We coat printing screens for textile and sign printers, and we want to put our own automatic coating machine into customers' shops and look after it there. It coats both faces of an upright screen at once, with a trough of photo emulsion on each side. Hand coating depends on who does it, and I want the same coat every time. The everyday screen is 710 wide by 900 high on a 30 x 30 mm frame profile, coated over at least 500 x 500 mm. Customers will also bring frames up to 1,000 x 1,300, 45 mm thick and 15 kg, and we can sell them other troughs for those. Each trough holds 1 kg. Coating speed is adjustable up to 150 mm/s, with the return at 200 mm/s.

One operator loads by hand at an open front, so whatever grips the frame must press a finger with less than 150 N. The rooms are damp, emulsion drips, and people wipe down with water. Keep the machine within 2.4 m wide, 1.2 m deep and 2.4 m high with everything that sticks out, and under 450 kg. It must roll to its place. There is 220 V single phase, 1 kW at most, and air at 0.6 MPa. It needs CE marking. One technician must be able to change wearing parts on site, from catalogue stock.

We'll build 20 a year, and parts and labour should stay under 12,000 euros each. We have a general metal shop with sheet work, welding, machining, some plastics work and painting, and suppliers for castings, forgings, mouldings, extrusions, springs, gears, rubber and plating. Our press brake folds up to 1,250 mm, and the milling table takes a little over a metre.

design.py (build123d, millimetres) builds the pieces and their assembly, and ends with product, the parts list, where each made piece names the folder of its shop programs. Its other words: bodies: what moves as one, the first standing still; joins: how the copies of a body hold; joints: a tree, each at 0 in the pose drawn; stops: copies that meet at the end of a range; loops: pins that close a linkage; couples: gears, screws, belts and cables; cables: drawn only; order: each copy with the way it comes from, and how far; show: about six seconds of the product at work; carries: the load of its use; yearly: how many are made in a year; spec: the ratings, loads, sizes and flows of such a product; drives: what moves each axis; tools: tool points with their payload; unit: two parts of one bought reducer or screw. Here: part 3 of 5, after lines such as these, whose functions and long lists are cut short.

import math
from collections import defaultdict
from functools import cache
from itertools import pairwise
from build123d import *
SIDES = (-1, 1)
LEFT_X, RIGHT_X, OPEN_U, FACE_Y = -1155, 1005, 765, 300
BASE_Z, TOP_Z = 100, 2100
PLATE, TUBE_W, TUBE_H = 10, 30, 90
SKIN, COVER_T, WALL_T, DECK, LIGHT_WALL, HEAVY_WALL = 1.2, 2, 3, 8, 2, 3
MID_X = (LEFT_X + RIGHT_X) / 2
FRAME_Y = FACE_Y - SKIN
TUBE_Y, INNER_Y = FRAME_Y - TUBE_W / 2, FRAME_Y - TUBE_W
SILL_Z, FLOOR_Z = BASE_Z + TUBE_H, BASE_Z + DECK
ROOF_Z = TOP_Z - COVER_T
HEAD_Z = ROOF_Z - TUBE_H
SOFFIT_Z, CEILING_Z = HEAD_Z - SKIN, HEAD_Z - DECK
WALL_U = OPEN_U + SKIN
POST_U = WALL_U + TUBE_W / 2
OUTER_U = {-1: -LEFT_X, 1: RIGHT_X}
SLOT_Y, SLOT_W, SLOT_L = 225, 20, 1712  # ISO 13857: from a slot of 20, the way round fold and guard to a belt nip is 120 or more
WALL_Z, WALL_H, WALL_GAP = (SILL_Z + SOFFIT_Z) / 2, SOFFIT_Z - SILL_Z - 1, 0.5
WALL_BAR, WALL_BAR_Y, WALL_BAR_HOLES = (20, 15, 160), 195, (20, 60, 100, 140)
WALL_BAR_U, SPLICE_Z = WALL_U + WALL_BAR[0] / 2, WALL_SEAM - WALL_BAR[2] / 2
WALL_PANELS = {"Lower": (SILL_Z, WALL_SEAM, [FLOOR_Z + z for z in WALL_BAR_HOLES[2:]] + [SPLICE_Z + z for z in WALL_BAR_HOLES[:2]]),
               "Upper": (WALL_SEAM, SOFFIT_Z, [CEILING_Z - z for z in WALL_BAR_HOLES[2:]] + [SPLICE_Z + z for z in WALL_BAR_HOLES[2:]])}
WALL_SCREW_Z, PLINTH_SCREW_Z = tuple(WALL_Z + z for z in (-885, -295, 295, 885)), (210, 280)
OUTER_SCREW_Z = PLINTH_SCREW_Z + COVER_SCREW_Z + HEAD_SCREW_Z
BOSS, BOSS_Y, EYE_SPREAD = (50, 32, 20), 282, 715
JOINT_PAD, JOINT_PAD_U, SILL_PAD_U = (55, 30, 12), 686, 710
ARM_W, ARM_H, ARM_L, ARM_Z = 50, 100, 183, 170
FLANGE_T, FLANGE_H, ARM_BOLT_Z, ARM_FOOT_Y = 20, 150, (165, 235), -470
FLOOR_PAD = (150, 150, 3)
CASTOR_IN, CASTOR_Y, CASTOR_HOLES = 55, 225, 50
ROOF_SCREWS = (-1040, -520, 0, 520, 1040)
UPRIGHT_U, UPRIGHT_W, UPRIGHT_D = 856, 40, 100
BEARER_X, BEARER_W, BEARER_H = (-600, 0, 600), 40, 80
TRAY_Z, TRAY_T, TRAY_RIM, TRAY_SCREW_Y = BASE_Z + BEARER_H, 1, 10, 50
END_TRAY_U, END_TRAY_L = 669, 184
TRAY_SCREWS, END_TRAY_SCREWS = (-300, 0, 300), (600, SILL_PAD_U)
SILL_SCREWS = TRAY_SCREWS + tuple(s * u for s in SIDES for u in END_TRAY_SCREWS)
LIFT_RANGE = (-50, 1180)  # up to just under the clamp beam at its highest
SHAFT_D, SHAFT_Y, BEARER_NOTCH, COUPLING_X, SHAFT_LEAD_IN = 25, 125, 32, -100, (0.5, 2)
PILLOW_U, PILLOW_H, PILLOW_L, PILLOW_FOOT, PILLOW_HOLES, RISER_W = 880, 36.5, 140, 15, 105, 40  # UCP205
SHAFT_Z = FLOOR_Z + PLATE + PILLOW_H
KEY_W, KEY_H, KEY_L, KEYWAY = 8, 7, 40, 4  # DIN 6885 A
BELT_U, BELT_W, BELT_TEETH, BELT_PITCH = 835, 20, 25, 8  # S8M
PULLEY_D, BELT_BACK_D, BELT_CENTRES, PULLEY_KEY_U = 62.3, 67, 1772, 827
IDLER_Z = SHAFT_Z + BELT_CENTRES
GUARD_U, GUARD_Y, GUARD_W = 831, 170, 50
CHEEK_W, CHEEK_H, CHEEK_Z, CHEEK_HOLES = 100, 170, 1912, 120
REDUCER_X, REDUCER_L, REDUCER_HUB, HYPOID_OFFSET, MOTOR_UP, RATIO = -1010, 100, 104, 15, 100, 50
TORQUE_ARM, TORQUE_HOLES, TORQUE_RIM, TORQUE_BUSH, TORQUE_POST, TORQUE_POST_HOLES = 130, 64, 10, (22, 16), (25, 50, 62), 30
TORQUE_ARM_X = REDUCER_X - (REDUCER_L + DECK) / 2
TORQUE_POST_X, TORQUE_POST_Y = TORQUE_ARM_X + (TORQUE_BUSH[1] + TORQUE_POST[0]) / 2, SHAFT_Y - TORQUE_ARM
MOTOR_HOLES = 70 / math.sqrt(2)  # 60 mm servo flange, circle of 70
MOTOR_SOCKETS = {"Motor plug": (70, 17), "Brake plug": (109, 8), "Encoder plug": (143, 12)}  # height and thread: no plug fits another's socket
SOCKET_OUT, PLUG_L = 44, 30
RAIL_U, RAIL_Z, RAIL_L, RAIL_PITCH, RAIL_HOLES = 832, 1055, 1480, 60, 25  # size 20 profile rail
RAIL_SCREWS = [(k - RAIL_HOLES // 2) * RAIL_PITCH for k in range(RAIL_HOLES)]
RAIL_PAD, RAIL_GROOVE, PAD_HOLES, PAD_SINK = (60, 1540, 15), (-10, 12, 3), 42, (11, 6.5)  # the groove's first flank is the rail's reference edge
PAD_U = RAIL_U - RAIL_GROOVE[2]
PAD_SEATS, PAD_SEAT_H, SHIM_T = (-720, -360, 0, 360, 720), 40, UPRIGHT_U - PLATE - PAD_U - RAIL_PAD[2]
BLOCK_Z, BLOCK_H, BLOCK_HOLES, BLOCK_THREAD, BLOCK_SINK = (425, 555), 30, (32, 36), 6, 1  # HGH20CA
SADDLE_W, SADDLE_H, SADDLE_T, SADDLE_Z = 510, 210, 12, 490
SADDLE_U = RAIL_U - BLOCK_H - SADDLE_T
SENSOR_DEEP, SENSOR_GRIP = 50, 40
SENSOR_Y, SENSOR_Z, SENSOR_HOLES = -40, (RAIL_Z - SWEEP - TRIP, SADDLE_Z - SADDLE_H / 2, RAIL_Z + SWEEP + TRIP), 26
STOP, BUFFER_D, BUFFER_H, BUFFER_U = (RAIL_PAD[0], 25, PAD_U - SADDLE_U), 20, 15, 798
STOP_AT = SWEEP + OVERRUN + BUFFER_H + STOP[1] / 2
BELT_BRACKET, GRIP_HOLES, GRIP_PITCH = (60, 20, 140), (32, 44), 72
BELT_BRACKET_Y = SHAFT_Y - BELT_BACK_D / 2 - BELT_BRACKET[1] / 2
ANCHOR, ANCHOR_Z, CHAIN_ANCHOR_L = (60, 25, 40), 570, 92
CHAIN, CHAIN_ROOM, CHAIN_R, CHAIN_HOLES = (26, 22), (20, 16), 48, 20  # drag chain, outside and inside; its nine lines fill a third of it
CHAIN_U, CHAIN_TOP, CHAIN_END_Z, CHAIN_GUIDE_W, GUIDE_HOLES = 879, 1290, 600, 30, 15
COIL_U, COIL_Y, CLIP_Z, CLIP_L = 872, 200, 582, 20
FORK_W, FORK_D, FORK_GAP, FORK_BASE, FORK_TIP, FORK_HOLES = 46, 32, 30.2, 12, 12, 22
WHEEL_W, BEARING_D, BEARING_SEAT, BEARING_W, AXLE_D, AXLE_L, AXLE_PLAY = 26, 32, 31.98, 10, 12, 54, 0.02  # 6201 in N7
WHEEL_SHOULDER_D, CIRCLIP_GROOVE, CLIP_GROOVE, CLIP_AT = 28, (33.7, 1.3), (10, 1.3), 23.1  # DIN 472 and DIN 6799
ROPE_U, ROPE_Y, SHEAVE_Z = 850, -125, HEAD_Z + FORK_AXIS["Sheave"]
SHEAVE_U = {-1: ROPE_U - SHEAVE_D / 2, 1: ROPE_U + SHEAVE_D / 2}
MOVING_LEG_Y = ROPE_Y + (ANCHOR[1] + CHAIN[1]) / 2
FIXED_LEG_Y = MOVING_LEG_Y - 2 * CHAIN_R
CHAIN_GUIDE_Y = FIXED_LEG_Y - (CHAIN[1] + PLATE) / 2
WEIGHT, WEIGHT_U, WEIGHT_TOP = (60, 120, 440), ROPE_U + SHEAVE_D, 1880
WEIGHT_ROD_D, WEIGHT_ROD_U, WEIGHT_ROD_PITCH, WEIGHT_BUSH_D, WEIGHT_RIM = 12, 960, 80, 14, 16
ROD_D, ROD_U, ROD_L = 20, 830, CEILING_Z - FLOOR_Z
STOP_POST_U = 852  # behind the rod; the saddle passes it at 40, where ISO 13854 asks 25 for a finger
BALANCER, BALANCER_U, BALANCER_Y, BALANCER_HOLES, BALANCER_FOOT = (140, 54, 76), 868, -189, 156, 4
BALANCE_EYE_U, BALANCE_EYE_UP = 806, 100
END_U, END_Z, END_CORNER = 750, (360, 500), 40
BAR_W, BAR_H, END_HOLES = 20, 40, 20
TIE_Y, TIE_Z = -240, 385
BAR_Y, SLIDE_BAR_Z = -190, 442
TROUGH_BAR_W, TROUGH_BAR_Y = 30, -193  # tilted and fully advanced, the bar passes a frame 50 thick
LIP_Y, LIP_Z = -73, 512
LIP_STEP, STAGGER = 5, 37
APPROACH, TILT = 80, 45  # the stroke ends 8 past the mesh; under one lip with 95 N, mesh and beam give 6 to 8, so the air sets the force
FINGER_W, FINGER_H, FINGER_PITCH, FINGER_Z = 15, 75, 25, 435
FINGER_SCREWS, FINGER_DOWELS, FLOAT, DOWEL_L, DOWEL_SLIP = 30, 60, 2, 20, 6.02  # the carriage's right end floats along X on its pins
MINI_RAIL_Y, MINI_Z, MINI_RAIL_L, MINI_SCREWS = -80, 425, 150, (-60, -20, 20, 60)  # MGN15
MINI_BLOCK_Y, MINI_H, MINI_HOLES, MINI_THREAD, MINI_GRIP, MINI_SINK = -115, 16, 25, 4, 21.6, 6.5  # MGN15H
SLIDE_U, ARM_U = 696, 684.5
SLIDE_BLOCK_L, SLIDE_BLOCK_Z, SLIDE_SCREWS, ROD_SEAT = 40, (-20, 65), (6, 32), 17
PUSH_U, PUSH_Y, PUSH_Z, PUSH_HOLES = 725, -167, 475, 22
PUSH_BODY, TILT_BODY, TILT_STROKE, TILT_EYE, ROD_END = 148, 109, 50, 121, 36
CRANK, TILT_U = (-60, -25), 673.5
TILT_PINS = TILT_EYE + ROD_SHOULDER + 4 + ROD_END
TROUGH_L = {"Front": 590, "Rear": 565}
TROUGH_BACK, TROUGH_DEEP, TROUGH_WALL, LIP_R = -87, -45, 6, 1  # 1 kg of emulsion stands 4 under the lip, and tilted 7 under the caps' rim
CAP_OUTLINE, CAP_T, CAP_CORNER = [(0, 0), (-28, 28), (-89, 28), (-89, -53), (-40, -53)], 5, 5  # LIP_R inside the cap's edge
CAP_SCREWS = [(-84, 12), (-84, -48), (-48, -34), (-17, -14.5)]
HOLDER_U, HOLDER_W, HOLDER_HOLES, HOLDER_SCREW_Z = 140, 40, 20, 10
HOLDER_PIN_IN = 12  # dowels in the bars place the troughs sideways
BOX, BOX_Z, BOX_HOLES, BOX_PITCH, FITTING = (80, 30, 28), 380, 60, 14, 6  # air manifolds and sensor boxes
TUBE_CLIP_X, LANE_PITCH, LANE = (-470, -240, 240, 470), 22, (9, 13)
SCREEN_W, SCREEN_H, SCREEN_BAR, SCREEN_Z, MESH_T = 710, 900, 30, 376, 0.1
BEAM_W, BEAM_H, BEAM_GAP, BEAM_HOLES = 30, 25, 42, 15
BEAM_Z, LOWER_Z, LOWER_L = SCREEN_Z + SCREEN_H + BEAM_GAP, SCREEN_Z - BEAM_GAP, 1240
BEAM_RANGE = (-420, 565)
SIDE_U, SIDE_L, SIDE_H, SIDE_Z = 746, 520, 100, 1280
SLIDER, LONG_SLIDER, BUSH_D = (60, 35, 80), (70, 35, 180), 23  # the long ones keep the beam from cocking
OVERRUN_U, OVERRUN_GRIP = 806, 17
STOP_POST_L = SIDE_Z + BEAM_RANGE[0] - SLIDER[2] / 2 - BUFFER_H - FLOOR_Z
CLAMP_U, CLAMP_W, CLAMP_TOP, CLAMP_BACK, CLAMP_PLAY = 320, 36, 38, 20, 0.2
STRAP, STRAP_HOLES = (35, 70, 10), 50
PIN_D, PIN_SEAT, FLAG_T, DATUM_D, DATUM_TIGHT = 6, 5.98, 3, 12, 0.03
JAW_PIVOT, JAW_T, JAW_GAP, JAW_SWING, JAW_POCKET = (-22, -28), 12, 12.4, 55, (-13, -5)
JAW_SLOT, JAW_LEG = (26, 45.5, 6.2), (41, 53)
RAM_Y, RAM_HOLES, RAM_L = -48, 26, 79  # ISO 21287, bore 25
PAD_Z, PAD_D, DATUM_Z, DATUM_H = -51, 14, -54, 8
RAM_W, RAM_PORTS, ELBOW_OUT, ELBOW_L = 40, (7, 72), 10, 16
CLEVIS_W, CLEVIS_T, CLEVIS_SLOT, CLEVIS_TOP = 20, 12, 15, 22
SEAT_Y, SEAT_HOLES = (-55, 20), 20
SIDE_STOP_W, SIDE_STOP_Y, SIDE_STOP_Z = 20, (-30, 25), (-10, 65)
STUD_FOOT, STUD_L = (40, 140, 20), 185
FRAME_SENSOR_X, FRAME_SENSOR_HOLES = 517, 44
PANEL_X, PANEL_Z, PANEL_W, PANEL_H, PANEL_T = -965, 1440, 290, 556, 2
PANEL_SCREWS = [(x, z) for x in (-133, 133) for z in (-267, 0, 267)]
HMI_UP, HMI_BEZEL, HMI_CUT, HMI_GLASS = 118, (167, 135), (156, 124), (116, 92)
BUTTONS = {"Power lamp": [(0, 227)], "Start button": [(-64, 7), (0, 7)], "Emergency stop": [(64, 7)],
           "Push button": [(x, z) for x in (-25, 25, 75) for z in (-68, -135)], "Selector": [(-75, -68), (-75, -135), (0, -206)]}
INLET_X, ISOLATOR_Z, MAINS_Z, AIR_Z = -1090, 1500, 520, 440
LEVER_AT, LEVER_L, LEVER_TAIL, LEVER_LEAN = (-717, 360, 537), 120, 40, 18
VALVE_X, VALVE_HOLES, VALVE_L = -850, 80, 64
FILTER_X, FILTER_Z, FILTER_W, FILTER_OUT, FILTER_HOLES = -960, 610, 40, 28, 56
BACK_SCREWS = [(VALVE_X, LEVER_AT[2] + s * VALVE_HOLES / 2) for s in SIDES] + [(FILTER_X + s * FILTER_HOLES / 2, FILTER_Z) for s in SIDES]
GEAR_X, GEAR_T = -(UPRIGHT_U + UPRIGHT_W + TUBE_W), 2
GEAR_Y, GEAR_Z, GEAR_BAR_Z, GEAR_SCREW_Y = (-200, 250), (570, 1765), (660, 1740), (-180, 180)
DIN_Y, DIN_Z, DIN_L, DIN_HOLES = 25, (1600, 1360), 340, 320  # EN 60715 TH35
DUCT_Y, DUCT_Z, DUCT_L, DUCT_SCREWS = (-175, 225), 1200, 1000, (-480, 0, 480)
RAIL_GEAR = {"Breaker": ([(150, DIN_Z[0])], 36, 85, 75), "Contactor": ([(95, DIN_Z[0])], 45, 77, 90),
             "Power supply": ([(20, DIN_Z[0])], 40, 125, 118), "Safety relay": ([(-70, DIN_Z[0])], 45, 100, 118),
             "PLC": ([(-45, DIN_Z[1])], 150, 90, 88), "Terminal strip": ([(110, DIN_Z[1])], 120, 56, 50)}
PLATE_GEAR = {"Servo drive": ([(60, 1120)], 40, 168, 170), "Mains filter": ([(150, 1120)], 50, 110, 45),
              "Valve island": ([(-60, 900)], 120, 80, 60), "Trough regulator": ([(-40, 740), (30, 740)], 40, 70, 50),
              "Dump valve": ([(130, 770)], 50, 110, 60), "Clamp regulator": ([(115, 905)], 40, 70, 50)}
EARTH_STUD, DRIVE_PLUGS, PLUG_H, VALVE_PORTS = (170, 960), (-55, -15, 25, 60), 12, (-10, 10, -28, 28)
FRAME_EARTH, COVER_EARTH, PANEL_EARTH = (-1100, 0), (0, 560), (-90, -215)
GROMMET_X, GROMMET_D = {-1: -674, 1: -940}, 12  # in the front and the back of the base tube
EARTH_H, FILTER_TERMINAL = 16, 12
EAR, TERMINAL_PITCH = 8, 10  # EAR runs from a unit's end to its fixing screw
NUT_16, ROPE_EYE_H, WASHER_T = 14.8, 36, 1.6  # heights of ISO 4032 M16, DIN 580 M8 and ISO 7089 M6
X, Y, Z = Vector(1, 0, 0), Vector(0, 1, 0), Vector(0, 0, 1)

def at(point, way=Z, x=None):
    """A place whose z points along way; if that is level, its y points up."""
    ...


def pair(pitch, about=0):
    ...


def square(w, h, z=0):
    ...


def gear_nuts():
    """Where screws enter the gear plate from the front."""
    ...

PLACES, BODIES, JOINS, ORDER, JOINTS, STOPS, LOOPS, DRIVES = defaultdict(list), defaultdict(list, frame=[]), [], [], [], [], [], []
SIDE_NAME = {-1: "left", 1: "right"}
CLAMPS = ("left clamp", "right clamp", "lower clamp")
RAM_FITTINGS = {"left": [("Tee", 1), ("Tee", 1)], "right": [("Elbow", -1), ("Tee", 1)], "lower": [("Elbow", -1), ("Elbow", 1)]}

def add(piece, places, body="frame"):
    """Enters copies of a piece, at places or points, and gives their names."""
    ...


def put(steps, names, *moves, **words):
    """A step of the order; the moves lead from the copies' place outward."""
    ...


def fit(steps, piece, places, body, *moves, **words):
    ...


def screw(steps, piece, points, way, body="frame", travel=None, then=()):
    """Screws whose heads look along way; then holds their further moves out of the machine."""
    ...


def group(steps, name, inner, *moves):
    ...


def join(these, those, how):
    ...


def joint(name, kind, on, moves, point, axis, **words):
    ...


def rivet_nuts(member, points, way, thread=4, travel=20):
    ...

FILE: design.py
def weld_frame():
    """The frame is MIG welded and its skins are TIG stitched; all is ground and coated before the nuts are set."""
    def weld(piece, place, to, *moves):
        names = fit(ORDER, piece, [place], "frame", *moves)
        join(names, to, "weld")
        return names

    sills = {f: weld("Base tube", (MID_X, f * TUBE_Y, BASE_Z + TUBE_H / 2), [], *([Z * 100] if f > 0 else [])) for f in SIDES}
    both = sills[-1] + sills[1]
    bearers = {x: weld("Tray bearer", (x, 0, BASE_Z + BEARER_H / 2), both, Z * 120)[0] for x in BEARER_X}
    posts, heads = {}, []
    for s in SIDES:
        floor = weld(f"{SIDE_NAME[s].title()} floor", (s * UPRIGHT_U, 0, BASE_Z + DECK / 2), both, Z * 120)
        weld("Bay floor", at((s * WALL_U, 0, FLOOR_Z - SKIN / 2), Z, X * s), both, Z * 120)
        upright = weld("Upright", at((s * (UPRIGHT_U + UPRIGHT_W / 2), 0, FLOOR_Z + ROD_L / 2), Z, X * -s), floor, Z * 120)
        for z in PAD_SEATS:
            weld("Pad seat", at((s * (UPRIGHT_U - PLATE / 2), 0, RAIL_Z + z), X * -s), upright, X * -s * 60)
        for z in GEAR_BAR_Z if s < 0 else ():
            weld("Gear bar", (GEAR_X + TUBE_W / 2, 0, z), upright, X * -300)
        heads += weld("Head plate", at((s * UPRIGHT_U, 0, CEILING_Z + DECK / 2), Z * s, X * s), upright, Z * 60)
        for f in SIDES:
            weld("Boss", (s * POST_U, f * BOSS_Y, BASE_Z - BOSS[2] / 2), sills[f], Z * -40)
            for piece, u, looks in (("Inner post", POST_U, -s), ("Outer post", OUTER_U[s] - COVER_T - TUBE_W / 2, s)):
                posts[piece, s, f] = weld(piece, at((s * u, f * TUBE_Y, (SILL_Z + HEAD_Z) / 2), Z, X * looks), sills[f], Y * f * 60)[0]
        for z, member in zip(ARM_BOLT_Z, (sills[-1], [posts["Inner post", s, -1]])):
            weld("Weld bush", at((s * POST_U, -FRAME_Y, z), Y), member, Y * -60)
    headers = {f: weld("Header tube", (MID_X, f * TUBE_Y, HEAD_Z + TUBE_H / 2), heads + [n for k, n in posts.items() if k[2] == f], Z * 60) for f in SIDES}
    soffit = weld("Soffit", (0, 0, SOFFIT_Z + SKIN / 2), headers[-1] + headers[1], Z * -40, Y * -700)
    for f in SIDES:
        y = f * (FACE_Y - SKIN / 2)
        skins = {-1: ("Control front", (PANEL_X, y, PANEL_Z)) if f < 0 else ("Control back", (INLET_X, y, BASE_Z)),
                 1: ("Column front" if f < 0 else "Column back", (OPEN_U, y, BASE_Z))}
        faces = []
        for s, (piece, point) in skins.items():
            weld("Boss", (MID_X + s * EYE_SPREAD, f * BOSS_Y, ROOF_Z + BOSS[2] / 2), headers[f], Z * 40)
            weld("Joint pad", (s * JOINT_PAD_U, f * TUBE_Y, SOFFIT_Z - JOINT_PAD[2] / 2), soffit, Y * f * 60)
            faces += weld(piece, at(point, -Y), sills[f] + [posts[kind, s, f] for kind in ("Inner post", "Outer post")], Y * f * 60)
        weld("Header face", at((0, y, SOFFIT_Z), -Y), headers[f] + faces, Y * f * 60)
    nuts = screw(ORDER, "Clinch nut", [(PANEL_X + x, -FRAME_Y, PANEL_Z + z) for x, z in PANEL_SCREWS], Y, travel=50, then=[X * -400])
    join(nuts, ["Control front-1"], "press")  # with hand pliers through the window
    for x, bearer in bearers.items():
        rivet_nuts(bearer, [(x, f * TRAY_SCREW_Y, TRAY_Z) for f in SIDES], Z, 6)
    for f in SIDES:
        rivet_nuts(sills[f][0], [(x, f * TUBE_Y, SILL_Z) for x in SILL_SCREWS], Z)
        rivet_nuts(headers[f][0], [(MID_X + x, f * TUBE_Y, ROOF_Z) for x in ROOF_SCREWS], Z)
        for s in SIDES:
            rivet_nuts(posts["Inner post", s, f], [(s * WALL_U, f * TUBE_Y, z) for z in WALL_SCREW_Z], X * -s)
            rivet_nuts(posts["Outer post", s, f], [(s * (OUTER_U[s] - COVER_T), f * TUBE_Y, z) for z in OUTER_SCREW_Z], X * s)
    for k, z in enumerate(GEAR_BAR_Z, 1):
        rivet_nuts(f"Gear bar-{k}", [(GEAR_X, y, z) for y in GEAR_SCREW_Y], -X)
    rivet_nuts("Upright-1", [(-UPRIGHT_U, SENSOR_Y, z) for middle in SENSOR_Z for z in pair(SENSOR_HOLES, middle)], X, travel=200)
    rivet_nuts("Control back-1", [(x, FACE_Y, z) for x, z in BACK_SCREWS], Y)
    for f, x in GROMMET_X.items():
        join(fit(ORDER, "Grommet", [at((x, f * TUBE_W / 2 - TUBE_Y, BASE_Z + TUBE_H / 2), Y * f)], "frame", Y * f * 20, Z * 140, X * -600), sills[-1], "snap")


def stand_frame():
    def foot(piece, x, y, under):
        steps = []
        fit(steps, piece, [(x, y, FLOOR_PAD[2])], "frame")
        screw(steps, "Nut M16", [(x, y, under - NUT_16)], Z, travel=70)
        group(ORDER, f"{piece.lower()} {len(PLACES[piece])}", steps, Z * -60)
        pad = fit(ORDER, "Floor pad", [(x, y, FLOOR_PAD[2] / 2)], "frame", Z * -20)
        join(pad, steps[0]["put"], "rests")

    for s in SIDES:
        x, steps = s * POST_U, []
        arm = fit(steps, "Base arm", [(x, -FACE_Y - FLANGE_T - ARM_L / 2, ARM_Z)], "frame")
        join(fit(steps, "Boss", [at((x, ARM_FOOT_Y, ARM_Z - ARM_H / 2 + HEAVY_WALL + BOSS[2] / 2), Z, Y)], "frame", Y * -80), arm, "weld")
        join(fit(steps, "Arm flange", [at((x, -FACE_Y - FLANGE_T / 2, BASE_Z), -Y)], "frame", Y * 40), arm, "weld")
        group(ORDER, f"{SIDE_NAME[s]} arm", steps, Y * -60)
        screw(ORDER, "Cap screw M10x50", [(x, -FACE_Y - FLANGE_T, z) for z in ARM_BOLT_Z], -Y, travel=260)
        join(fit(ORDER, "Arm cap", [at((x, -FACE_Y - FLANGE_T - ARM_L, ARM_Z), -Y)], "frame", Y * -20), arm, "press")
        foot("Arm foot", x, ARM_FOOT_Y, ARM_Z - ARM_H / 2)
        for f in SIDES:
            foot("Base foot", x, f * BOSS_Y, BASE_Z - BOSS[2])
            seat = Vector(s * (OUTER_U[s] - CASTOR_IN), f * CASTOR_Y, BASE_Z)
            put(ORDER, add("Castor fork", [at(seat, Z, Y * f)]) + add("Castor wheel", [at(seat, Z, Y * f)]), Z * -40)
            screw(ORDER, "Cap screw M6x14", [seat + Vector(p) for p in square(CASTOR_HOLES, CASTOR_HOLES, -4)], -Z)


def fit_drive():
    on_shaft = lambda x, up=0: Vector(x, SHAFT_Y, SHAFT_Z + up)
    key = lambda x: fit(steps, "Key", [on_shaft(x, SHAFT_D / 2 - KEYWAY)], "shaft", Z * 20)
    steps = []
    fit(ORDER, "Bearing riser", [(s * PILLOW_U, SHAFT_Y, FLOOR_Z + PLATE / 2) for s in SIDES], "frame", Z * 100)
    coupling = fit(steps, "Coupling", [at(on_shaft(COUPLING_X), X)], "shaft")
    for s in SIDES:
        join(coupling, fit(steps, f"{SIDE_NAME[s].title()} shaft", [on_shaft(0)], "shaft", X * s * 60), "clamp")
        key(s * PULLEY_KEY_U)
        fit(steps, "Drive pulley", [at(on_shaft(s * BELT_U), Z, X * -s)], "shaft", X * s * 300)
        screw(steps, "Set screw M6x10", [on_shaft(s * (BELT_U - 21), SHAFT_D / 2 - KEYWAY + KEY_H + 10)], Z, "shaft")
        place = at(on_shaft(s * PILLOW_U), Z, X * s)
        put(steps, add("Pillow block", [place]) + add("Pillow insert", [place], "shaft"), X * s * 250)
        screw(steps, "Set screw M6x6", [on_shaft(s * (PILLOW_U + 16), SHAFT_D / 2 + 6)], Z, "shaft")
    collar = lambda k: join(fit(steps, "Shaft collar", [at(on_shaft(REDUCER_X + k * REDUCER_HUB / 2), X * k)], "shaft", X * -160), ["Left shaft-1"], "clamp")
    collar(1)
    key(REDUCER_X)
    middle = on_shaft(REDUCER_X)
    motor = middle + Vector(0, HYPOID_OFFSET, MOTOR_UP)
    put(steps, add("Reducer case", [middle]) + add("Reducer wheel", [middle], "shaft") + add("Reducer pinion", [middle + Y * HYPOID_OFFSET], "rotor"), X * -120)
    collar(-1)
    group(ORDER, "cross shaft", steps, Z * 110, X * -2200)
    for s in SIDES:
        screw(ORDER, "Cap screw M10x50", [(s * PILLOW_U, y, SHAFT_Z - PILLOW_H + PILLOW_FOOT) for y in pair(PILLOW_HOLES, SHAFT_Y)], Z, travel=200, then=[X * s * 400])
        screw(ORDER, "Lock nut M10", [(s * PILLOW_U, y, BASE_Z) for y in pair(PILLOW_HOLES, SHAFT_Y)], -Z, travel=20)
    fit(ORDER, "Torque post", [(TORQUE_POST_X, TORQUE_POST_Y, FLOOR_Z)], "frame", Z * 20, X * -250)
    screw(ORDER, "Cap screw M8x20", [(TORQUE_POST_X, y, BASE_Z) for y in pair(TORQUE_POST_HOLES, TORQUE_POST_Y)], -Z)
    steps, eye = [], Vector(TORQUE_ARM_X + TORQUE_BUSH[1] / 2, TORQUE_POST_Y, SHAFT_Z)
    arm = fit(steps, "Torque arm", [at(on_shaft(TORQUE_ARM_X), X)], "frame")
    join(fit(steps, "Rubber bush", [at(eye, -X)], "frame", X * -30), arm, "press")
    group(ORDER, "torque arm", steps, X * -150)
    screw(ORDER, "Cap screw M6x20", [on_shaft(TORQUE_ARM_X - DECK / 2, z) + Y * y for y, z, _ in square(TORQUE_HOLES, TORQUE_HOLES)], -X)
    screw(ORDER, "Torque pin", [eye], -X, travel=40)
    put(ORDER, add("Servo stator", [motor]) + add("Servo rotor", [motor], "rotor"), Z * 50, X * -250)
    screw(ORDER, "Cap screw M5x16", [motor + Vector(p) for p in square(MOTOR_HOLES, MOTOR_HOLES, 8)], Z, travel=180, then=[X * -250])
    for plug, (z, _) in MOTOR_SOCKETS.items():
        screw(ORDER, plug, [motor + Vector(0, -SOCKET_OUT, z)], -Y, travel=15, then=[X * -250])
    joint("cross shaft", "hinge", "frame", "shaft", on_shaft(0), -X)
    joint("motor", "hinge", "frame", "rotor", motor, Z)


def wheel_in_fork(name, piece, centre, axle, opening, *moves):
    """An idler or a sheave on its bearing; opening is the way that the fork's legs point."""
    along = lambda t, way=1: at(centre + axle * t, axle * way)
    wheel, steps = [], []
    hub = fit(wheel, piece, [along(0)], name)
    outer = add("Bearing outer ring", [along(-BEARING_W / 2)], name)
    put(wheel, outer + add("Bearing inner ring", [along(-BEARING_W / 2)]), axle * 30)
    join(outer, hub, "press")
    join(fit(wheel, "Circlip", [along(BEARING_W / 2)], name, axle * 20), hub, "snap")
    fit(steps, f"{piece} fork", [at(centre, opening, axle)], "frame")
    group(steps, name + " wheel", wheel, opening * 60)
    for s in SIDES:
        fit(wheel, "Wheel spacer", [along(s * BEARING_W / 2, s)], "frame", axle * s * 20)
    pin = fit(steps, "Axle", [along(0)], "frame", axle * -60)
    for s in SIDES:
        join(fit(steps, "E-clip", [at(centre + axle * s * CLIP_AT, axle * s, -opening)], "frame", opening * 30), pin, "snap")
    group(ORDER, name, steps, *moves)
    joint(name, "hinge", "frame", name, centre, axle)


def chain_end(steps, piece, y, z, body):
    face = Vector(-CHAIN_U, y - CHAIN[1] / 2, z)
    fit(steps, piece, [at(face, Y)], body, Y * 40)
    screw(steps, "Button screw M4x12", [face + Vector(x, 3, 0) for x in pair(CHAIN_HOLES)], Y, body, 40)


def fit_lift(s):
    side, inward = SIDE_NAME[s], X * -s
    on = lambda u, y, z: Vector(s * u, y, z)
    out = (inward * 250, Y * -500)
    steps = []
    fit(steps, "Rail pad", [at(on(PAD_U + RAIL_PAD[2] / 2, 0, RAIL_Z), inward)], "frame")
    fit(steps, "Lift rail", [at(on(RAIL_U, 0, RAIL_Z), inward)], "frame", inward * 40)
    screw(steps, "Cap screw M5x20", [on(RAIL_U - 9, 0, RAIL_Z + z) for z in RAIL_SCREWS], inward)
    fit(steps, "Shim", [at(on(UPRIGHT_U - PLATE - SHIM_T / 2, 0, RAIL_Z + z), inward) for z in PAD_SEATS], "frame", inward * -20)
    group(ORDER, f"{side} rail", steps, *out)
    screw(ORDER, "Cap screw M6x20", [on(PAD_U + PAD_SINK[1], y, RAIL_Z + z) for y in pair(PAD_HOLES) for z in PAD_SEATS], inward, then=out)
    for z in BLOCK_Z[::-1]:
        fit(ORDER, "Lift block", [at(on(RAIL_U, 0, z), inward)], "carriage", Z * (280 - z), *out)
    for k in SIDES:
        z = RAIL_Z + k * STOP_AT
        fit(ORDER, "Stop block", [at(on(PAD_U - STOP[2] / 2, 0, z), inward)], "frame", *out)
        screw(ORDER, "Sunk screw M6x50", [on(PAD_U - STOP[2], y, z) for y in pair(PAD_HOLES)], inward, then=out)
        screw(ORDER, "Buffer", [on(BUFFER_U, 0, z - k * STOP[1] / 2)], Z * -k, travel=12, then=out)
    if s < 0:
        fit(ORDER, "Proximity switch", [at(on(UPRIGHT_U, SENSOR_Y, z), inward) for z in SENSOR_Z], "frame", inward * 100)
        screw(ORDER, "Cap screw M4x50", [on(UPRIGHT_U - SENSOR_GRIP, SENSOR_Y, z) for middle in SENSOR_Z for z in pair(SENSOR_HOLES, middle)], inward, then=out)

    wheel_in_fork(f"{side} idler", "Idler", on(BELT_U, SHAFT_Y, IDLER_Z), -X, -Z, inward * 150)
    tension = [on(u, SHAFT_Y, 0) for u in pair(FORK_HOLES, BELT_U)]
    fit(ORDER, "Nut M8", [at(p + Z * CEILING_Z, -Z) for p in tension], "frame", *out)
    screw(ORDER, "Hex screw M8x35", [p + Z * HEAD_Z for p in tension], Z)
    wheel_in_fork(f"{side} sheave", "Sheave", on(SHEAVE_U[s], ROPE_Y, SHEAVE_Z), Y, Z, Z * 120)
    screw(ORDER, "Cap screw M8x20", [on(SHEAVE_U[s], y, CEILING_Z) for y in pair(FORK_HOLES, ROPE_Y)], -Z, then=out)
    fit(ORDER, "Belt", [on(BELT_U, SHAFT_Y, SHAFT_Z)], "frame", in_place="threaded")

    back, steps = SADDLE_U + SADDLE_T, []
    saddle = fit(steps, "Saddle", [at(on(SADDLE_U + SADDLE_T / 2, 0, SADDLE_Z), X)], "carriage")
    for piece, y, z, pitch in (("Belt bracket", BELT_BRACKET_Y, SADDLE_Z, GRIP_PITCH), ("Chain anchor" if s < 0 else "Rope anchor", ROPE_Y, ANCHOR_Z, END_HOLES)):
        fit(steps, piece, [at(on(back, y, z), Z, X * s)], "carriage", X * s * 20)
        screw(steps, "Sunk screw M6x25", [on(SADDLE_U, y, h) for h in pair(pitch, z)], inward, "carriage")
    fit(steps, "Rope eye", [at(on(ROPE_U, ROPE_Y, ANCHOR_Z + ANCHOR[2] / 2), Z, Y)], "carriage", Z * 20)
    if s < 0:
        chain_end(steps, "Moving chain end", MOVING_LEG_Y, ANCHOR_Z, "carriage")
    piece, thick = ("Carriage finger", SADDLE_U - END_U - PLATE) if s < 0 else ("Floating finger", SADDLE_U - END_U - PLATE - FLOAT)
    dowels = [at(on(SADDLE_U + DOWEL_L / 2, f * SLOT_Y, z), inward) for f in SIDES for z in pair(FINGER_DOWELS, FINGER_Z)]
    join(fit(steps, "Dowel", dowels, "carriage", inward * 20), saddle, "press")
    fit(steps, piece, [at(on(SADDLE_U - thick / 2, f * SLOT_Y, FINGER_Z), inward) for f in SIDES], "carriage", inward * 20)
    screw(steps, "Cap screw M6x25", [on(back, f * SLOT_Y, z) for f in SIDES for z in pair(FINGER_SCREWS, FINGER_Z)], -inward, "carriage")
    screw(steps, "Buffer", [on(SADDLE_U + SADDLE_T / 2, f * SLOT_Y, SADDLE_Z + SADDLE_H / 2) for f in SIDES], Z, "carriage", 12)
    group(ORDER, f"{side} saddle", steps, *out)
    screw(ORDER, "Sunk screw M5x16", [on(SADDLE_U + BLOCK_SINK, x, z + y) for z in BLOCK_Z for x, y, _ in square(*BLOCK_HOLES)], inward, "carriage", then=out)
    for middle in pair(GRIP_PITCH, SADDLE_Z):
        grip = on(BELT_U, SHAFT_Y - PULLEY_D / 2, middle)
        fit(ORDER, "Belt clamp", [at(grip, Y)], "carriage", Y * 10, X * s * 80)
        screw(ORDER, "Cap screw M5x25", [grip + Vector(x, 12, z) for x, z, _ in square(*GRIP_HOLES)], Y, "carriage")
    fit(ORDER, "Belt guard", [at(on(GUARD_U, GUARD_Y, FLOOR_Z), Z, X * s)], "frame", X * s * 3, Y * (SLOT_Y - GUARD_Y), X * s * 400)
    for z, way in ((BASE_Z, -Z), (HEAD_Z, Z)):
        screw(ORDER, "Cap screw M5x16", [on(u, GUARD_Y, z) for u in pair(END_HOLES, GUARD_U)], way)
    cheek = GUARD_U - GUARD_W / 2 - COVER_T
    fit(ORDER, "Idler cheek", [at(on(cheek + COVER_T / 2, GUARD_Y, CHEEK_Z), X)], "frame", *out)
    screw(ORDER, "Button screw M4x8", [on(cheek, GUARD_Y, z) for z in pair(CHEEK_HOLES, CHEEK_Z)], inward, then=out)


def fit_chain_guide():
    steps = []
    fit(steps, "Chain guide", [(-CHAIN_U, CHAIN_GUIDE_Y, FLOOR_Z)], "frame")
    chain_end(steps, "Fixed chain end", FIXED_LEG_Y, CHAIN_END_Z, "frame")
    group(ORDER, "chain guide", steps, X * -400)
    for piece, z, way in (("Cap screw M5x16", BASE_Z, -Z), ("Sunk screw M5x16", HEAD_Z, Z)):
        screw(ORDER, piece, [(-u, CHAIN_GUIDE_Y, z) for u in pair(GUIDE_HOLES, CHAIN_U)], way)

def fit_beam_guides(s):
    """The clamp beam's rods with their sliders, its stops and its balancer."""
    inward, on = X * -s, lambda u, y, z: Vector(s * u, y, z)
    foot, sliders = SIDE_Z - SLIDER[2] / 2, []
    for f, piece, high in ((-1, "Long slider", LONG_SLIDER[2]), (1, "Slider", SLIDER[2])):
        rod, flank = lambda z: on(ROD_U, f * SLOT_Y, z), f * (SLOT_Y - SLIDER[1] / 2)
        pinned, slider, steps = [], [], []
        sliders += fit(slider, piece, [at(rod(SIDE_Z), Z, X * s)], "beam")
        for z, way in ((foot, Z), (foot + high, -Z)):
            join(fit(slider, "Slider bush", [at(rod(z), way)], "beam", way * -20), sliders[-1:], "press")
        finger_ = fit(pinned, "Beam finger", [at(on((SIDE_U + PLATE + SADDLE_U) / 2, f * SLOT_Y, SIDE_Z), X)], "beam")
        dowels = fit(pinned, "Dowel", [at(on(SADDLE_U + DOWEL_L / 2, f * SLOT_Y, z), inward) for z in pair(FINGER_PITCH, SIDE_Z)], "beam", inward * -20)
        join(dowels, finger_, "press")
        group(slider, f"beam finger {len(PLACES['Beam finger'])}", pinned, inward * 20)
        join(dowels[:1], sliders[-1:], "press")  # the upper dowel stands in the slot, and only keeps the finger upright
        shaft = fit(steps, "Guide rod", [rod(FLOOR_Z)], "frame")
        group(steps, f"slider {len(PLACES['Guide rod'])}", slider, Z * 800)
        if f < 0:
            fit(slider, "Rope eye", [at(on(BALANCE_EYE_U, flank, SIDE_Z + BALANCE_EYE_UP), Y, Z)], "beam", Y * 20)
            collar = fit(steps, "Stop collar", [rod(foot + high + BEAM_RANGE[1])], "frame", Z * 40)
            join(collar, shaft, "clamp")
        elif s < 0:
            fit(slider, "Overrun switch", [at(on(OVERRUN_U, flank, SIDE_Z), -Y)], "beam", Y * -20)
            screw(slider, "Cap screw M4x25", [on(OVERRUN_U, flank - OVERRUN_GRIP, z) for z in pair(FINGER_PITCH, SIDE_Z)], -Y, "beam")
        group(ORDER, f"guide rod {len(PLACES['Guide rod'])}", steps, Y * f * 10, X * s * 400)
    screw(ORDER, "Cap screw M8x25", [on(ROD_U, f * SLOT_Y, BASE_Z) for f in SIDES], -Z)
    screw(ORDER, "Cap screw M8x25", [on(ROD_U, f * SLOT_Y, HEAD_Z) for f in SIDES], Z)
    steps = []
    fit(steps, "Stop post", [on(STOP_POST_U, -SLOT_Y, FLOOR_Z)], "frame")
    buffer = screw(steps, "Buffer", [on(STOP_POST_U, -SLOT_Y, FLOOR_Z + STOP_POST_L)], Z, travel=12)
    group(ORDER, f"{SIDE_NAME[s]} stop post", steps, X * s * 400)
    screw(ORDER, "Cap screw M8x20", [on(STOP_POST_U, -SLOT_Y, BASE_Z)], -Z)
    if s < 0:
        STOPS.extend({"joint": "clamp beam", "at": end, "between": sliders[:1] + stop} for end, stop in zip(BEAM_RANGE, (buffer, collar)))
        fit_chain_guide()
    fit(ORDER, "Balancer", [at(on(BALANCER_U, BALANCER_Y, HEAD_Z), Z, X * s)], "frame", Z * 120)
    screw(ORDER, "Button screw M5x12", [on(u, BALANCER_Y, HEAD_Z + BALANCER_FOOT) for u in pair(BALANCER_HOLES, BALANCER_U)], Z, travel=120)


def fit_inner_wall(s):
    inward, on = X * -s, lambda u, y, z: Vector(s * u, y, z)
    face, out = WALL_U - WALL_T, (inward * 60, Y * -800)
    bars = lambda z, way: [at(on(WALL_BAR_U, f * WALL_BAR_Y, z), way, X * s) for f in SIDES]
    screws = lambda steps, heights: screw(steps, "Sunk screw M4x12", [on(face, f * WALL_BAR_Y, z) for f in SIDES for z in heights], inward, then=out)
    for z, way in ((FLOOR_Z, Z), (CEILING_Z, -Z)):
        fit(ORDER, "Wall bar", bars(z, way), "frame", way * 100, *out)
        screw(ORDER, "Cap screw M5x16", [on(WALL_BAR_U, f * WALL_BAR_Y, z) - way * DECK for f in SIDES], -way)
    for f in SIDES:
        fit(ORDER, "Wall strip", [at(on(face + WALL_T / 2, 0, WALL_Z), inward, Y * f)], "frame", inward * 20, Y * f * 200)
    screw(ORDER, "Sunk screw M4x12", [on(face, f * TUBE_Y, z) for f in SIDES for z in WALL_SCREW_Z], inward)
    (low, seam, lower), (_, high, upper), steps = *WALL_PANELS.values(), []
    fit(steps, "Lower wall", [at(on(face, 0, (low + seam) / 2), -inward)], "frame")
    fit(steps, "Wall bar", bars(SPLICE_Z, Z), "frame", inward * -40)
    screws(steps, lower[2:])
    group(ORDER, f"{SIDE_NAME[s]} lower wall", steps, *out)
    screws(ORDER, lower[:2])
    fit(ORDER, "Upper wall", [at(on(face, 0, (seam + high) / 2), -inward)], "frame", inward * 40, Y * -800)
    screws(ORDER, upper)


def fit_counterweight():
    top, steps = Vector(WEIGHT_U, ROPE_Y, WEIGHT_TOP), []
    rods = lambda z: [(WEIGHT_ROD_U, y, z) for y in pair(WEIGHT_ROD_PITCH, ROPE_Y)]
    fit(steps, "Counterweight", [top], "counterweight")
    fit(steps, "Rope eye", [at(top, Z, Y)], "counterweight", Z * 20)
    for way, face in ((Z, top), (-Z, top - Z * WEIGHT[2])):
        guide = fit(steps, "Weight guide", [face + way * PLATE / 2], "counterweight", way * 60)
        bushes = [at((WEIGHT_ROD_U, y, face.Z), way) for y in pair(WEIGHT_ROD_PITCH, ROPE_Y)]
        join(fit(steps, "Weight bush", bushes, "counterweight", way * 20), guide, "press")
        for piece, out in (("Washer M6", PLATE), ("Cap screw M6x20", PLATE + WASHER_T)):
            screw(steps, piece, [face + way * out + Y * y for y in pair(WEIGHT_ROD_PITCH)], way, "counterweight", 25)
    fit(steps, "Weight rod", rods(FLOOR_Z), "frame", Z * -650)
    group(ORDER, "counterweight", steps, X * 200)
    screw(ORDER, "Cap screw M6x20", rods(BASE_Z), -Z)
    screw(ORDER, "Cap screw M6x20", rods(HEAD_Z), Z)
    joint("counterweight", "slide", "frame", "counterweight", top, -Z, range=LIFT_RANGE)


def trough_unit(name, ends):
    """The slide and the tilting bar of one face; its guides and approach cylinders go on the end plates."""
    f, inset, rise = (1, 0, 0) if name == "Front" else (-1, STAGGER, LIP_STEP)
    face = name.lower()
    slide, cradle, ahead, steps = f"{face} slide", f"{face} trough", Y * f, []
    lip = Vector(0, f * LIP_Y, LIP_Z + rise)
    joint(f"{face} approach", "slide", "carriage", slide, lip, ahead, range=[0, APPROACH])
    joint(f"{face} tilt", "hinge", slide, cradle, lip, X * -f, range=[0, TILT])
    bar = fit(steps, f"{name} trough bar", [(0, f * TROUGH_BAR_Y, LIP_Z + rise)], cradle)
    join(fit(steps, "Dowel", [(x, f * TROUGH_BAR_Y, lip.Z + BAR_H / 2 - HOLDER_PIN_IN) for x in pair(2 * HOLDER_U)], cradle, Z * 20), bar, "press")
    fit(steps, f"{name} slide beam", [(0, f * BAR_Y, SLIDE_BAR_Z + rise)], slide, Z * -40)
    for s in SIDES:
        on = lambda u, y, z: Vector(s * u, f * y, z + rise)
        inward, end = X * -s, ends[s]
        guide = lambda y: at(on(END_U, y, MINI_Z), inward, Z)
        fit(end, "Approach rail", [guide(MINI_RAIL_Y)], "carriage", inward * 30)
        screw(end, "Cap screw M3x12", [on(END_U - 5.5, MINI_RAIL_Y + y, MINI_Z) for y in MINI_SCREWS], inward, "carriage")
        fit(end, "Approach block", [guide(MINI_BLOCK_Y)], slide, ahead * -240)
        fit(end, "Cylinder bracket", [at(on(PUSH_U, PUSH_Y + PLATE / 2, PUSH_Z), ahead, X * s)], "carriage", inward * 60)
        screw(end, "Sunk screw M5x20", [on(END_U + PLATE, PUSH_Y + PLATE / 2, z) for z in pair(PUSH_HOLES, PUSH_Z)], -inward, "carriage")
        nose = at(on(PUSH_U, PUSH_Y, PUSH_Z), ahead, -Z)
        pusher = put(end, add("Approach cylinder", [nose], "carriage") + add("Approach rod", [nose], slide), ahead * -200)
        fit(end, "Nose nut", [at(on(PUSH_U, PUSH_Y + PLATE, PUSH_Z), ahead, Z)], "carriage", ahead * 45, inward * 60)
        fit(end, "Thin nut M8", [at(on(PUSH_U, MINI_BLOCK_Y - SLIDE_BLOCK_L / 2, PUSH_Z), -ahead)], slide, ahead * 25, inward * 60)
        fit(end, f"{name} slide block", [at(on(END_U - MINI_H, MINI_BLOCK_Y, MINI_Z), inward)], slide, ahead * 20, inward * 60)
        screw(end, "Cap screw M3x25", [on(END_U - MINI_H - MINI_GRIP, MINI_BLOCK_Y + y, MINI_Z + z) for y, z, _ in square(MINI_HOLES, MINI_HOLES)], inward, slide, 80)

        on = lambda u, y, z: Vector(s * (u - inset), f * y, z + rise)
        flat = lambda u: at(on(u + PLATE / 2, LIP_Y, LIP_Z), X * f)
        arm = fit(steps, "Tilt arm", [flat(ARM_U)], cradle, X * s * 40)
        screw(steps, "Sunk screw M6x25", [on(ARM_U + PLATE, TROUGH_BAR_Y, z) for z in pair(END_HOLES, LIP_Z)], -inward, cradle)
        join(fit(steps, "Pivot bush", [at(on(ARM_U + PLATE, LIP_Y, LIP_Z), -inward)], cradle, X * s * 20), arm, "press")
        fit(steps, "Slide plate", [flat(SLIDE_U)], slide, X * s * 40)
        screw(steps, "Sunk screw M6x25", [on(SLIDE_U + PLATE, BAR_Y, z) for z in pair(END_HOLES, SLIDE_BAR_Z)], -inward, slide)
        screw(steps, "Pivot screw", [on(SLIDE_U, LIP_Y, LIP_Z)], inward, slide, 40)
        crank = lambda u, down=0: on(u, LIP_Y + CRANK[0], LIP_Z + CRANK[1] - down)
        case, ram = f"{face} {SIDE_NAME[s]} barrel", f"{face} {SIDE_NAME[s]} ram"
        nose, cylinder = at(crank(TILT_U, TILT_PINS - TILT_EYE), Z, -ahead), []
        tilter = put(cylinder, add("Tilt cylinder", [nose], case) + add("Tilt rod", [nose], ram))
        screw(cylinder, "Thin nut M8", [crank(TILT_U, ROD_END + 4)], Z, ram, 30)
        fit(cylinder, "Rod end", [at(crank(TILT_U), Z, -ahead)], ram, Z * 30)
        pins = (("Rod end", ARM_U, 0, cradle), ("Eye", SLIDE_U, TILT_PINS, slide))
        for pin, u, down, body in pins:
            screw(steps, "Washer M6", [crank(u, down)], inward, body, 30)
            screw(steps, f"{pin} spacer", [crank(u - WASHER_T, down)], inward, body, 30)
        group(steps, f"{face} {SIDE_NAME[s]} tilt cylinder", cylinder, inward * 40, ahead * 120)
        for pin, u, down, body in pins:
            screw(steps, f"{pin} screw", [crank(u - WASHER_T, down)], inward, body, 50)
        joint(case, "hinge", slide, case, crank(TILT_U, TILT_PINS), X, range=[-5, 5])
        joint(ram, "slide", case, ram, crank(TILT_U), Z, range=[0, TILT_STROKE])
        LOOPS.append({"between": [ram, cradle], "at": list(crank(TILT_U)), "axis": list(X)})
    # Two cylinders of 20 bore give 314 N at 0.5 MPa, and on their 60 mm lever 18 N m.
    DRIVES.append({"joint": f"{face} approach", "by": pusher, "rated": 280, "peak": 314, "speed": 80})
    DRIVES.append({"joint": f"{face} tilt", "by": tilter, "rated": 16, "peak": 18, "speed": 45})
    return steps


def fit_carriage():
    joint("lift", "slide", "frame", "carriage", (0, 0, SADDLE_Z), Z, range=LIFT_RANGE, after={"clamp beam": BEAM_RANGE[1]})
    ends, steps = {s: [] for s in SIDES}, []
    for s, end in ends.items():
        cheek = fit(end, "End plate", [at((s * (END_U + PLATE / 2), 0, END_Z[0]), X)], "carriage")
        join(fit(end, "Pivot bush", [at((s * END_U, f * SLOT_Y, FINGER_Z), X * -s) for f in SIDES], "carriage", X * -s * 20), cheek, "press")
        fit(end, "Sensor box", [at((s * END_U, 0, BOX_Z), X * -s)], "carriage", X * -s * 40)
        screw(end, "Cap screw M4x35", [(s * (END_U - BOX[2]), y, BOX_Z) for y in pair(BOX_HOLES)], X * -s, "carriage")
    top = Vector(-END_U - PLATE / 2, -SLOT_Y, END_Z[1])
    fit(ends[-1], "Stroke switch", [top], "carriage", Z * 30)
    screw(ends[-1], "Cap screw M3x12", [top + Vector(0, y, 6) for y in pair(END_HOLES)], Z, "carriage")
    under = Vector(top.X, top.Y, END_Z[0])
    fit(ends[-1], "Loom clamp", [at(under, -Z, Y)], "carriage", Z * -30)
    screw(ends[-1], "Button screw M4x12", [under - Z * 4], -Z, "carriage", 40)
    group(steps, "front slide", trough_unit("Front", ends))
    group(steps, "rear slide", trough_unit("Rear", ends), Y * 100)
    for f in SIDES:
        back, tie = lambda x, out=0: (x, f * (TIE_Y + BAR_W / 2 + out), TIE_Z), []
        fit(tie, "Tie beam", [at((0, f * TIE_Y, TIE_Z), Z, X * f)], "carriage")
        fit(tie, "Air manifold", [at(back(0), Y * f)], "carriage", Y * f * 40)
        screw(tie, "Cap screw M4x35", [back(x, BOX[2]) for x in pair(BOX_HOLES)], Y * f, "carriage")
        fit(tie, "Tube clip", [at(back(x), Y * f) for x in TUBE_CLIP_X], "carriage", Y * f * 40)
        screw(tie, "Button screw M4x25", [back(x, LANE[1] + 3) for x in TUBE_CLIP_X], Y * f, "carriage")
        group(steps, f"tie beam {len(PLACES['Tie beam'])}", tie, Z * -150)
    for s, end in ends.items():
        group(steps, f"{SIDE_NAME[s]} carriage end", end, X * s * 120)
        screw(steps, "Sunk screw M6x25", [(s * (END_U + PLATE), f * TIE_Y, z) for f in SIDES for z in pair(END_HOLES, TIE_Z)], X * s, "carriage")
        for body, f, inset, rise in (("front slide", 1, 0, 0), ("rear slide", -1, STAGGER, LIP_STEP)):
            screw(steps, "Cap screw M6x20", [(s * (SLIDE_U - inset), f * MINI_BLOCK_Y, MINI_Z + rise + z) for z in SLIDE_SCREWS], X * -s, body, 100, [Z * -250])
    group(ORDER, "carriage", steps, X * FLOAT / 2, Y * -850)
    for f in SIDES:
        for s in SIDES:
            screw(ORDER, "Carriage pin", [(s * (END_U + PLATE) + FLOAT * (s > 0), f * SLOT_Y, FINGER_Z)], X * -s, "carriage", 35, [Y * f * 150])
        screw(ORDER, "Cap screw M6x20", [(-END_U, f * SLOT_Y, z) for z in pair(FINGER_SCREWS, FINGER_Z)], X, "carriage", 100, [Y * f * 150])


def air_clamp(name, x, z, up, body):
    """A clamp about the middle of its beam; up is -1 where it hangs under the frame."""
    on = lambda y, h, along=0: Vector(x + along, y, z + up * h)
    jaw, rod, steps = f"{name} jaw", f"{name} clamp rod", []
    case = fit(steps, "Clamp body", [at(on(0, 0), X * up, Y)], body)
    join(fit(steps, "Datum pin", [at(on(DATUM_H, DATUM_Z), Y)], body, Y * -100), case, "press")
    ram, upright = [], lambda h: at(on(RAM_Y, h), Z * up, X * up)
    cylinder = put(ram, add("Clamp cylinder", [upright(CLAMP_TOP)], body) + add("Clamp rod", [upright(JAW_PIVOT[1] + CLEVIS_TOP)], rod))
    screw(ram, "Set screw M6x16", [on(RAM_Y, JAW_PIVOT[1] + CLEVIS_SLOT + 0.5)], Z * -up, rod)
    clevis = fit(ram, "Clevis", [upright(JAW_PIVOT[1])], rod, Z * -up * 20)
    for h, (piece, side) in zip(RAM_PORTS, RAM_FITTINGS[name]):
        fit(ram, piece, [at(on(RAM_Y + RAM_W / 2, CLAMP_TOP + h), Y, X * side)], body, Y * 20)
    group(steps, f"{name} clamp cylinder", ram, Z * up * 90)
    screw(steps, "Cap screw M4x90", [on(RAM_Y + y, CLAMP_TOP + RAM_L, a) for a, y, _ in square(RAM_HOLES, RAM_HOLES)], Z * up, body)
    lever = []
    fit(lever, "Jaw", [at(on(*JAW_PIVOT), X * up, Y)], jaw)
    fit(lever, "Clamp pad", [at(on(-SCREEN_BAR, PAD_Z), -Y)], jaw, Y * 90)
    screw(lever, "Nut M6", [on(JAW_PIVOT[0] - JAW_LEG[1], PAD_Z)], -Y, jaw, 20)
    group(steps, jaw, lever, Y * -80)
    join(fit(steps, "Jaw pin", [at(on(*JAW_PIVOT, -CLAMP_W / 2), X)], body, X * 50), case, "press")
    join(fit(steps, "Clevis pin", [at(on(RAM_Y, JAW_PIVOT[1], -CLEVIS_W / 2), X)], rod, X * 40), clevis, "press")
    joint(f"{name} clamp", "hinge", body, jaw, on(*JAW_PIVOT), X * -up, range=[0, JAW_SWING])
    joint(rod, "slide", body, rod, on(RAM_Y, CLAMP_TOP), Z * up, range=[0, 38])
    LOOPS.append({"type": "slot", "between": [jaw, rod], "at": list(on(RAM_Y, JAW_PIVOT[1])), "axis": list(X), "along": list(Y)})
    DRIVES.append({"joint": f"{name} clamp", "by": cylinder, "rated": 2.3, "peak": 2.5, "speed": 90})
    return steps


def clamp_on(steps, name, x, z, up, body):
    group(steps, f"{name} clamp", air_clamp(name, x, z, up, body), Y * -60)
    fit(steps, "Clamp strap", [at((x, CLAMP_BACK + STRAP[2] / 2, z), Y)], body, Y * 20)
    screw(steps, "Cap screw M6x25", [(x, CLAMP_BACK + STRAP[2], h) for h in pair(STRAP_HOLES, z)], Y, body)
    screw(steps, "Clamp knob", [(x, BEAM_W / 2, z)], Y, body, 25)


def fit_end_trays():
    deck, flange, studs = TRAY_Z + TRAY_T, SILL_Z + TRAY_T, BEARER_X[::2]
    pad = Vector(SILL_PAD_U, -TUBE_Y, flange)
    fit(ORDER, "End tray", [at((s * END_TRAY_U, 0, TRAY_Z), Z, X * s) for s in SIDES], "frame", Z * 100, Y * -800)
    spots = [Vector(s * u, f * TUBE_Y, flange) for s in SIDES for f in SIDES for u in END_TRAY_SCREWS]
    screw(ORDER, "Button screw M4x12", [spot for spot in spots if spot != pad], Z)
    fit(ORDER, "Sill pad", [pad + Z * JOINT_PAD[2] / 2], "frame", Y * -60)
    screw(ORDER, "Button screw M4x25", [pad + Z * JOINT_PAD[2]], Z)
    fit(ORDER, "Stud foot", [(x, 0, deck + STUD_FOOT[2] / 2) for x in studs], "frame", Z * 40)
    screw(ORDER, "Cap screw M6x35", [(x, f * TRAY_SCREW_Y, deck + STUD_FOOT[2]) for x in studs for f in SIDES], Z)


def fit_drip_tray():
    fit(ORDER, "Drip tray", [(0, 0, TRAY_Z)], "frame", Z * 15, Y * -800)
    screw(ORDER, "Button screw M4x12", [(x, f * TUBE_Y, SILL_Z + TRAY_T) for x in TRAY_SCREWS for f in SIDES], Z)


def fit_lower_bar():
    deck, studs, steps = TRAY_Z + TRAY_T, BEARER_X[::2], []
    fit(ORDER, "Stud", [(x, 0, deck + 1 + STUD_L) for x in studs], "frame", Z * 450, Y * -400)
    for z in (deck + STUD_FOOT[2], LOWER_Z - BEAM_H / 2 - NUT_16):
        screw(ORDER, "Nut M16", [(x, 0, z) for x in studs], Z, travel=450, then=[Y * -400])
    fit(steps, "Lower bar", [(0, 0, LOWER_Z)], "frame")
    for s in SIDES:
        seat = fit(steps, "Frame seat", [(s * CLAMP_U, 0, LOWER_Z)], "frame", Z * 20)
        join(fit(steps, "Datum pin", [at((s * CLAMP_U, DATUM_H, LOWER_Z - DATUM_Z), Y)], "frame", Y * -80), seat, "press")
        screw(steps, "Cap screw M6x40", [(x, 0, LOWER_Z - BEAM_H / 2) for x in pair(SEAT_HOLES, s * CLAMP_U)], -Z)
    stop = (SCREEN_W + SIDE_STOP_W) / 2
    fit(steps, "Side stop", [(stop, 0, LOWER_Z)], "frame", Z * 40)
    screw(steps, "Clamp knob", [(stop, -BEAM_W / 2, LOWER_Z)], -Y, travel=25)
    clamp_on(steps, "lower", 0, LOWER_Z, -1, "frame")
    group(ORDER, "lower bar", steps, Z * 450, Y * -450)
    screw(ORDER, "Nut M16", [(x, 0, LOWER_Z + BEAM_H / 2) for x in studs], Z, travel=300, then=[Y * -400])


def load_screen():
    put(ORDER, add("Screen frame", [(0, 0, SCREEN_Z)], "screen") + add("Mesh", [(0, 0, SCREEN_Z)], "screen"), Z * 220, Y * -400)
    opened = dict.fromkeys(CLAMPS, JAW_SWING) | {"clamp beam": BEAM_RANGE[1], "lift": LIFT_RANGE[0]}
    joint("screen", "slide", "frame", "screen", (0, 0, SCREEN_Z), Z.rotate(Axis.X, 25), range=[0, 900], loose=True, after=opened)


def fit_clamp_beam():
    joint("clamp beam", "slide", "frame", "beam", (0, 0, SIDE_Z), Z, range=BEAM_RANGE, holds_by=["Beam knob-1", "Guide rod-1"])
    steps, sensor = [], Vector(FRAME_SENSOR_X, 0, BEAM_Z + BEAM_H / 2)
    fit(steps, "Clamp beam", [(0, 0, BEAM_Z)], "beam")
    fit(steps, "Frame sensor", [at(sensor, Z, Y)], "beam", Z * 40)
    screw(steps, "Cap screw M4x25", [sensor + Vector(x, 0, 17) for x in pair(FRAME_SENSOR_HOLES)], Z, "beam")
    for s in SIDES:
        clamp_on(steps, SIDE_NAME[s], s * CLAMP_U, BEAM_Z, 1, "beam")
        fit(steps, "Side plate", [at((s * (SIDE_U + PLATE / 2), 0, SIDE_Z), X * s)], "beam", X * s * 30)
        screw(steps, "Sunk screw M5x20", [(s * (SIDE_U + PLATE), y, BEAM_Z) for y in pair(BEAM_HOLES)], X * s, "beam")
    group(ORDER, "clamp beam", steps, Z * 100, Y * -650)
    for k, (s, f) in enumerate(((s, f) for s in SIDES for f in SIDES), 1):
        dowel = fit(ORDER, "Dowel", [at((s * SIDE_U, f * SLOT_Y, SIDE_Z - FINGER_PITCH / 2), X * s)], "beam", X * -s * 40)
        join(dowel, [f"Beam finger-{k}"], "press")
    fit(ORDER, "Sensing bar", [at((FLAG_T / 2 - SIDE_U, -SLOT_Y, SIDE_Z), X)], "beam", X * 40)
    for s in SIDES:
        screw(ORDER, "Cap screw M8x60", [(s * SIDE_U + FLAG_T * (s < 0 and f < 0), f * SLOT_Y, SIDE_Z + z) for f in SIDES for z in (-FINGER_PITCH, 0)], X * -s, "beam")
        screw(ORDER, "Beam knob", [(s * (ROD_U - ROD_D / 2), -SLOT_Y, SIDE_Z + FINGER_PITCH)], X * -s, "beam", 100)


def fit_trough(name):
    f, rise = (1, 0) if name == "Front" else (-1, LIP_STEP)
    on = lambda x, y, z: Vector(x, f * (LIP_Y + y), LIP_Z + rise + z)
    body, half, steps = f"{name.lower()} trough", TROUGH_L[name] / 2, []
    fit(steps, f"{name} trough", [at(on(0, 0, 0), X * f)], body)
    for s in SIDES:
        fit(steps, "Trough cap", [at(on(s * (half + CAP_T / 2), 0, 0), X * f)], body, X * s * 20)
        screw(steps, "Cap screw M3x12", [on(s * (half + CAP_T), y, z) for y, z in CAP_SCREWS], X * s, body)
        fit(steps, "Trough holder", [at(on(s * HOLDER_U, TROUGH_BAR_Y - LIP_Y, 0), Z, X * f)], body, Y * -f * 20)
        screw(steps, "Button screw M5x12", [on(x, TROUGH_BACK + TROUGH_WALL, HOLDER_SCREW_Z) for x in pair(HOLDER_HOLES, s * HOLDER_U)], Y * f, body)
    group(ORDER, body, steps, Z * 100, Y * -f * 300)
    screw(ORDER, "Thumb screw", [on(s * HOLDER_U, TROUGH_BAR_Y - TROUGH_BAR_W / 2 - LIP_Y, 0) for s in SIDES], Y * -f, body, 25)


def fit_controls():
    face, steps = GEAR_X - GEAR_T, []
    on = lambda y, z, out=0: Vector(face - out, y, z)
    sheet = fit(steps, "Gear plate", [at((GEAR_X - GEAR_T / 2, 0, GEAR_Z[0]), X)], "frame")
    join(screw(steps, "Clinch nut", [(GEAR_X, *spot) for spot in gear_nuts()], X, travel=10), sheet, "press")
    join(screw(steps, "Clinch nut", [on(COIL_Y, CLIP_Z)], -X, travel=10), sheet, "press")
    rails = {z: fit(steps, "DIN rail", [at(on(DIN_Y, z), -X)], "frame", X * -20) for z in DIN_Z}
    screw(steps, "Button screw M4x8", [on(y, z, 1) for z in DIN_Z for y in pair(DIN_HOLES, DIN_Y)], -X)
    fit(steps, "Duct", [at(on(y, DUCT_Z), -X) for y in DUCT_Y], "frame", X * -20)
    screw(steps, "Button screw M4x8", [on(y, DUCT_Z + z, 2) for y in DUCT_Y for z in DUCT_SCREWS], -X)
    screw(steps, "Earth stud", [on(*EARTH_STUD)], -X, travel=20)
    for name, (places, *_) in RAIL_GEAR.items():
        join(fit(steps, name, [at(on(*places[0]), -X)], "frame", X * -140), rails[places[0][1]], "snap")
    for name, (places, _, h, _) in PLATE_GEAR.items():
        fit(steps, name, [at(on(*spot), -X) for spot in places], "frame", X * -200)
        screw(steps, "Button screw M4x8", [on(y, z, 3) for y, middle in places for z in pair(h + 2 * EAR, middle)], -X)
    ((y, middle),), _, h, _ = PLATE_GEAR["Mains filter"]
    join(fit(steps, "Filter terminal", [at(on(y, z), -X) for z in pair(h - FILTER_TERMINAL, middle)], "frame", X * -200), ["Mains filter-1"], "glue")  # they come potted in the filter
    fit(steps, "Coil clip", [at((GEAR_X, COIL_Y, CLIP_Z), X)], "frame", X * 20)
    screw(steps, "Button screw M4x8", [(GEAR_X + 4, COIL_Y, CLIP_Z)], X, travel=70)
    group(ORDER, "gear plate", steps, X * -300)
    screw(ORDER, "Button screw M4x12", [on(y, z) for y in GEAR_SCREW_Y for z in GEAR_BAR_Z], -X)
    screw(ORDER, "Earth stud", [(*FRAME_EARTH, FLOOR_Z)], Z, travel=20)

    def panel_unit(steps, piece, points, way, sheet):
        fit(steps, piece, [at(p, way) for p in points], "frame", way * 60)
        screw(steps, "Ring nut", [p - way * sheet for p in points], -way, travel=45)

    front, steps = lambda x, z, out=PANEL_T: Vector(PANEL_X + x, -FACE_Y - out, PANEL_Z + z), []
    board = fit(steps, "Button plate", [at(front(0, 0, PANEL_T / 2), -Y)], "frame")
    join(screw(steps, "Panel earth stud", [front(*PANEL_EARTH, 0)], Y, travel=20), board, "weld")
    for piece, spots in BUTTONS.items():
        panel_unit(steps, piece, [front(*spot) for spot in spots], -Y, PANEL_T)
    screen = put(steps, add("Touch panel", [at(front(0, HMI_UP), -Y)]) + add("Display", [at(front(0, HMI_UP), -Y)]), Y * -100)
    join(screen[:1], board, "snap")
    join(screen[1:], screen[:1], "glue")
    group(ORDER, "button plate", steps, Y * -80)
    screw(ORDER, "Button screw M4x8", [front(*spot) for spot in PANEL_SCREWS], -Y)
    for piece, z in (("Isolator", ISOLATOR_Z), ("Mains inlet", MAINS_Z), ("Air inlet", AIR_Z)):
        panel_unit(ORDER, piece, [Vector(INLET_X, FACE_Y, z)], Y, SKIN)


def fit_air_supply():
    """The black lever shuts the air off, and vents the machine."""
    ball = at((VALVE_X, *LEVER_AT[1:]), X)
    valve = put(ORDER, add("Valve lever", [ball], "air lever") + add("Shut-off valve", [ball]), Y * 40)
    fit(ORDER, "Air filter", [at((FILTER_X, FACE_Y, FILTER_Z), Y)], "frame", Y * 40)
    screw(ORDER, "Button screw M4x12", [(x, FACE_Y + 3, z) for x, z in BACK_SCREWS], Y, travel=100)
    joint("air valve", "hinge", "frame", "air lever", LEVER_AT, -X, range=[0, 90], holds_by=valve)
    STOPS.extend({"joint": "air valve", "at": end, "between": valve} for end in JOINTS[-1]["range"])
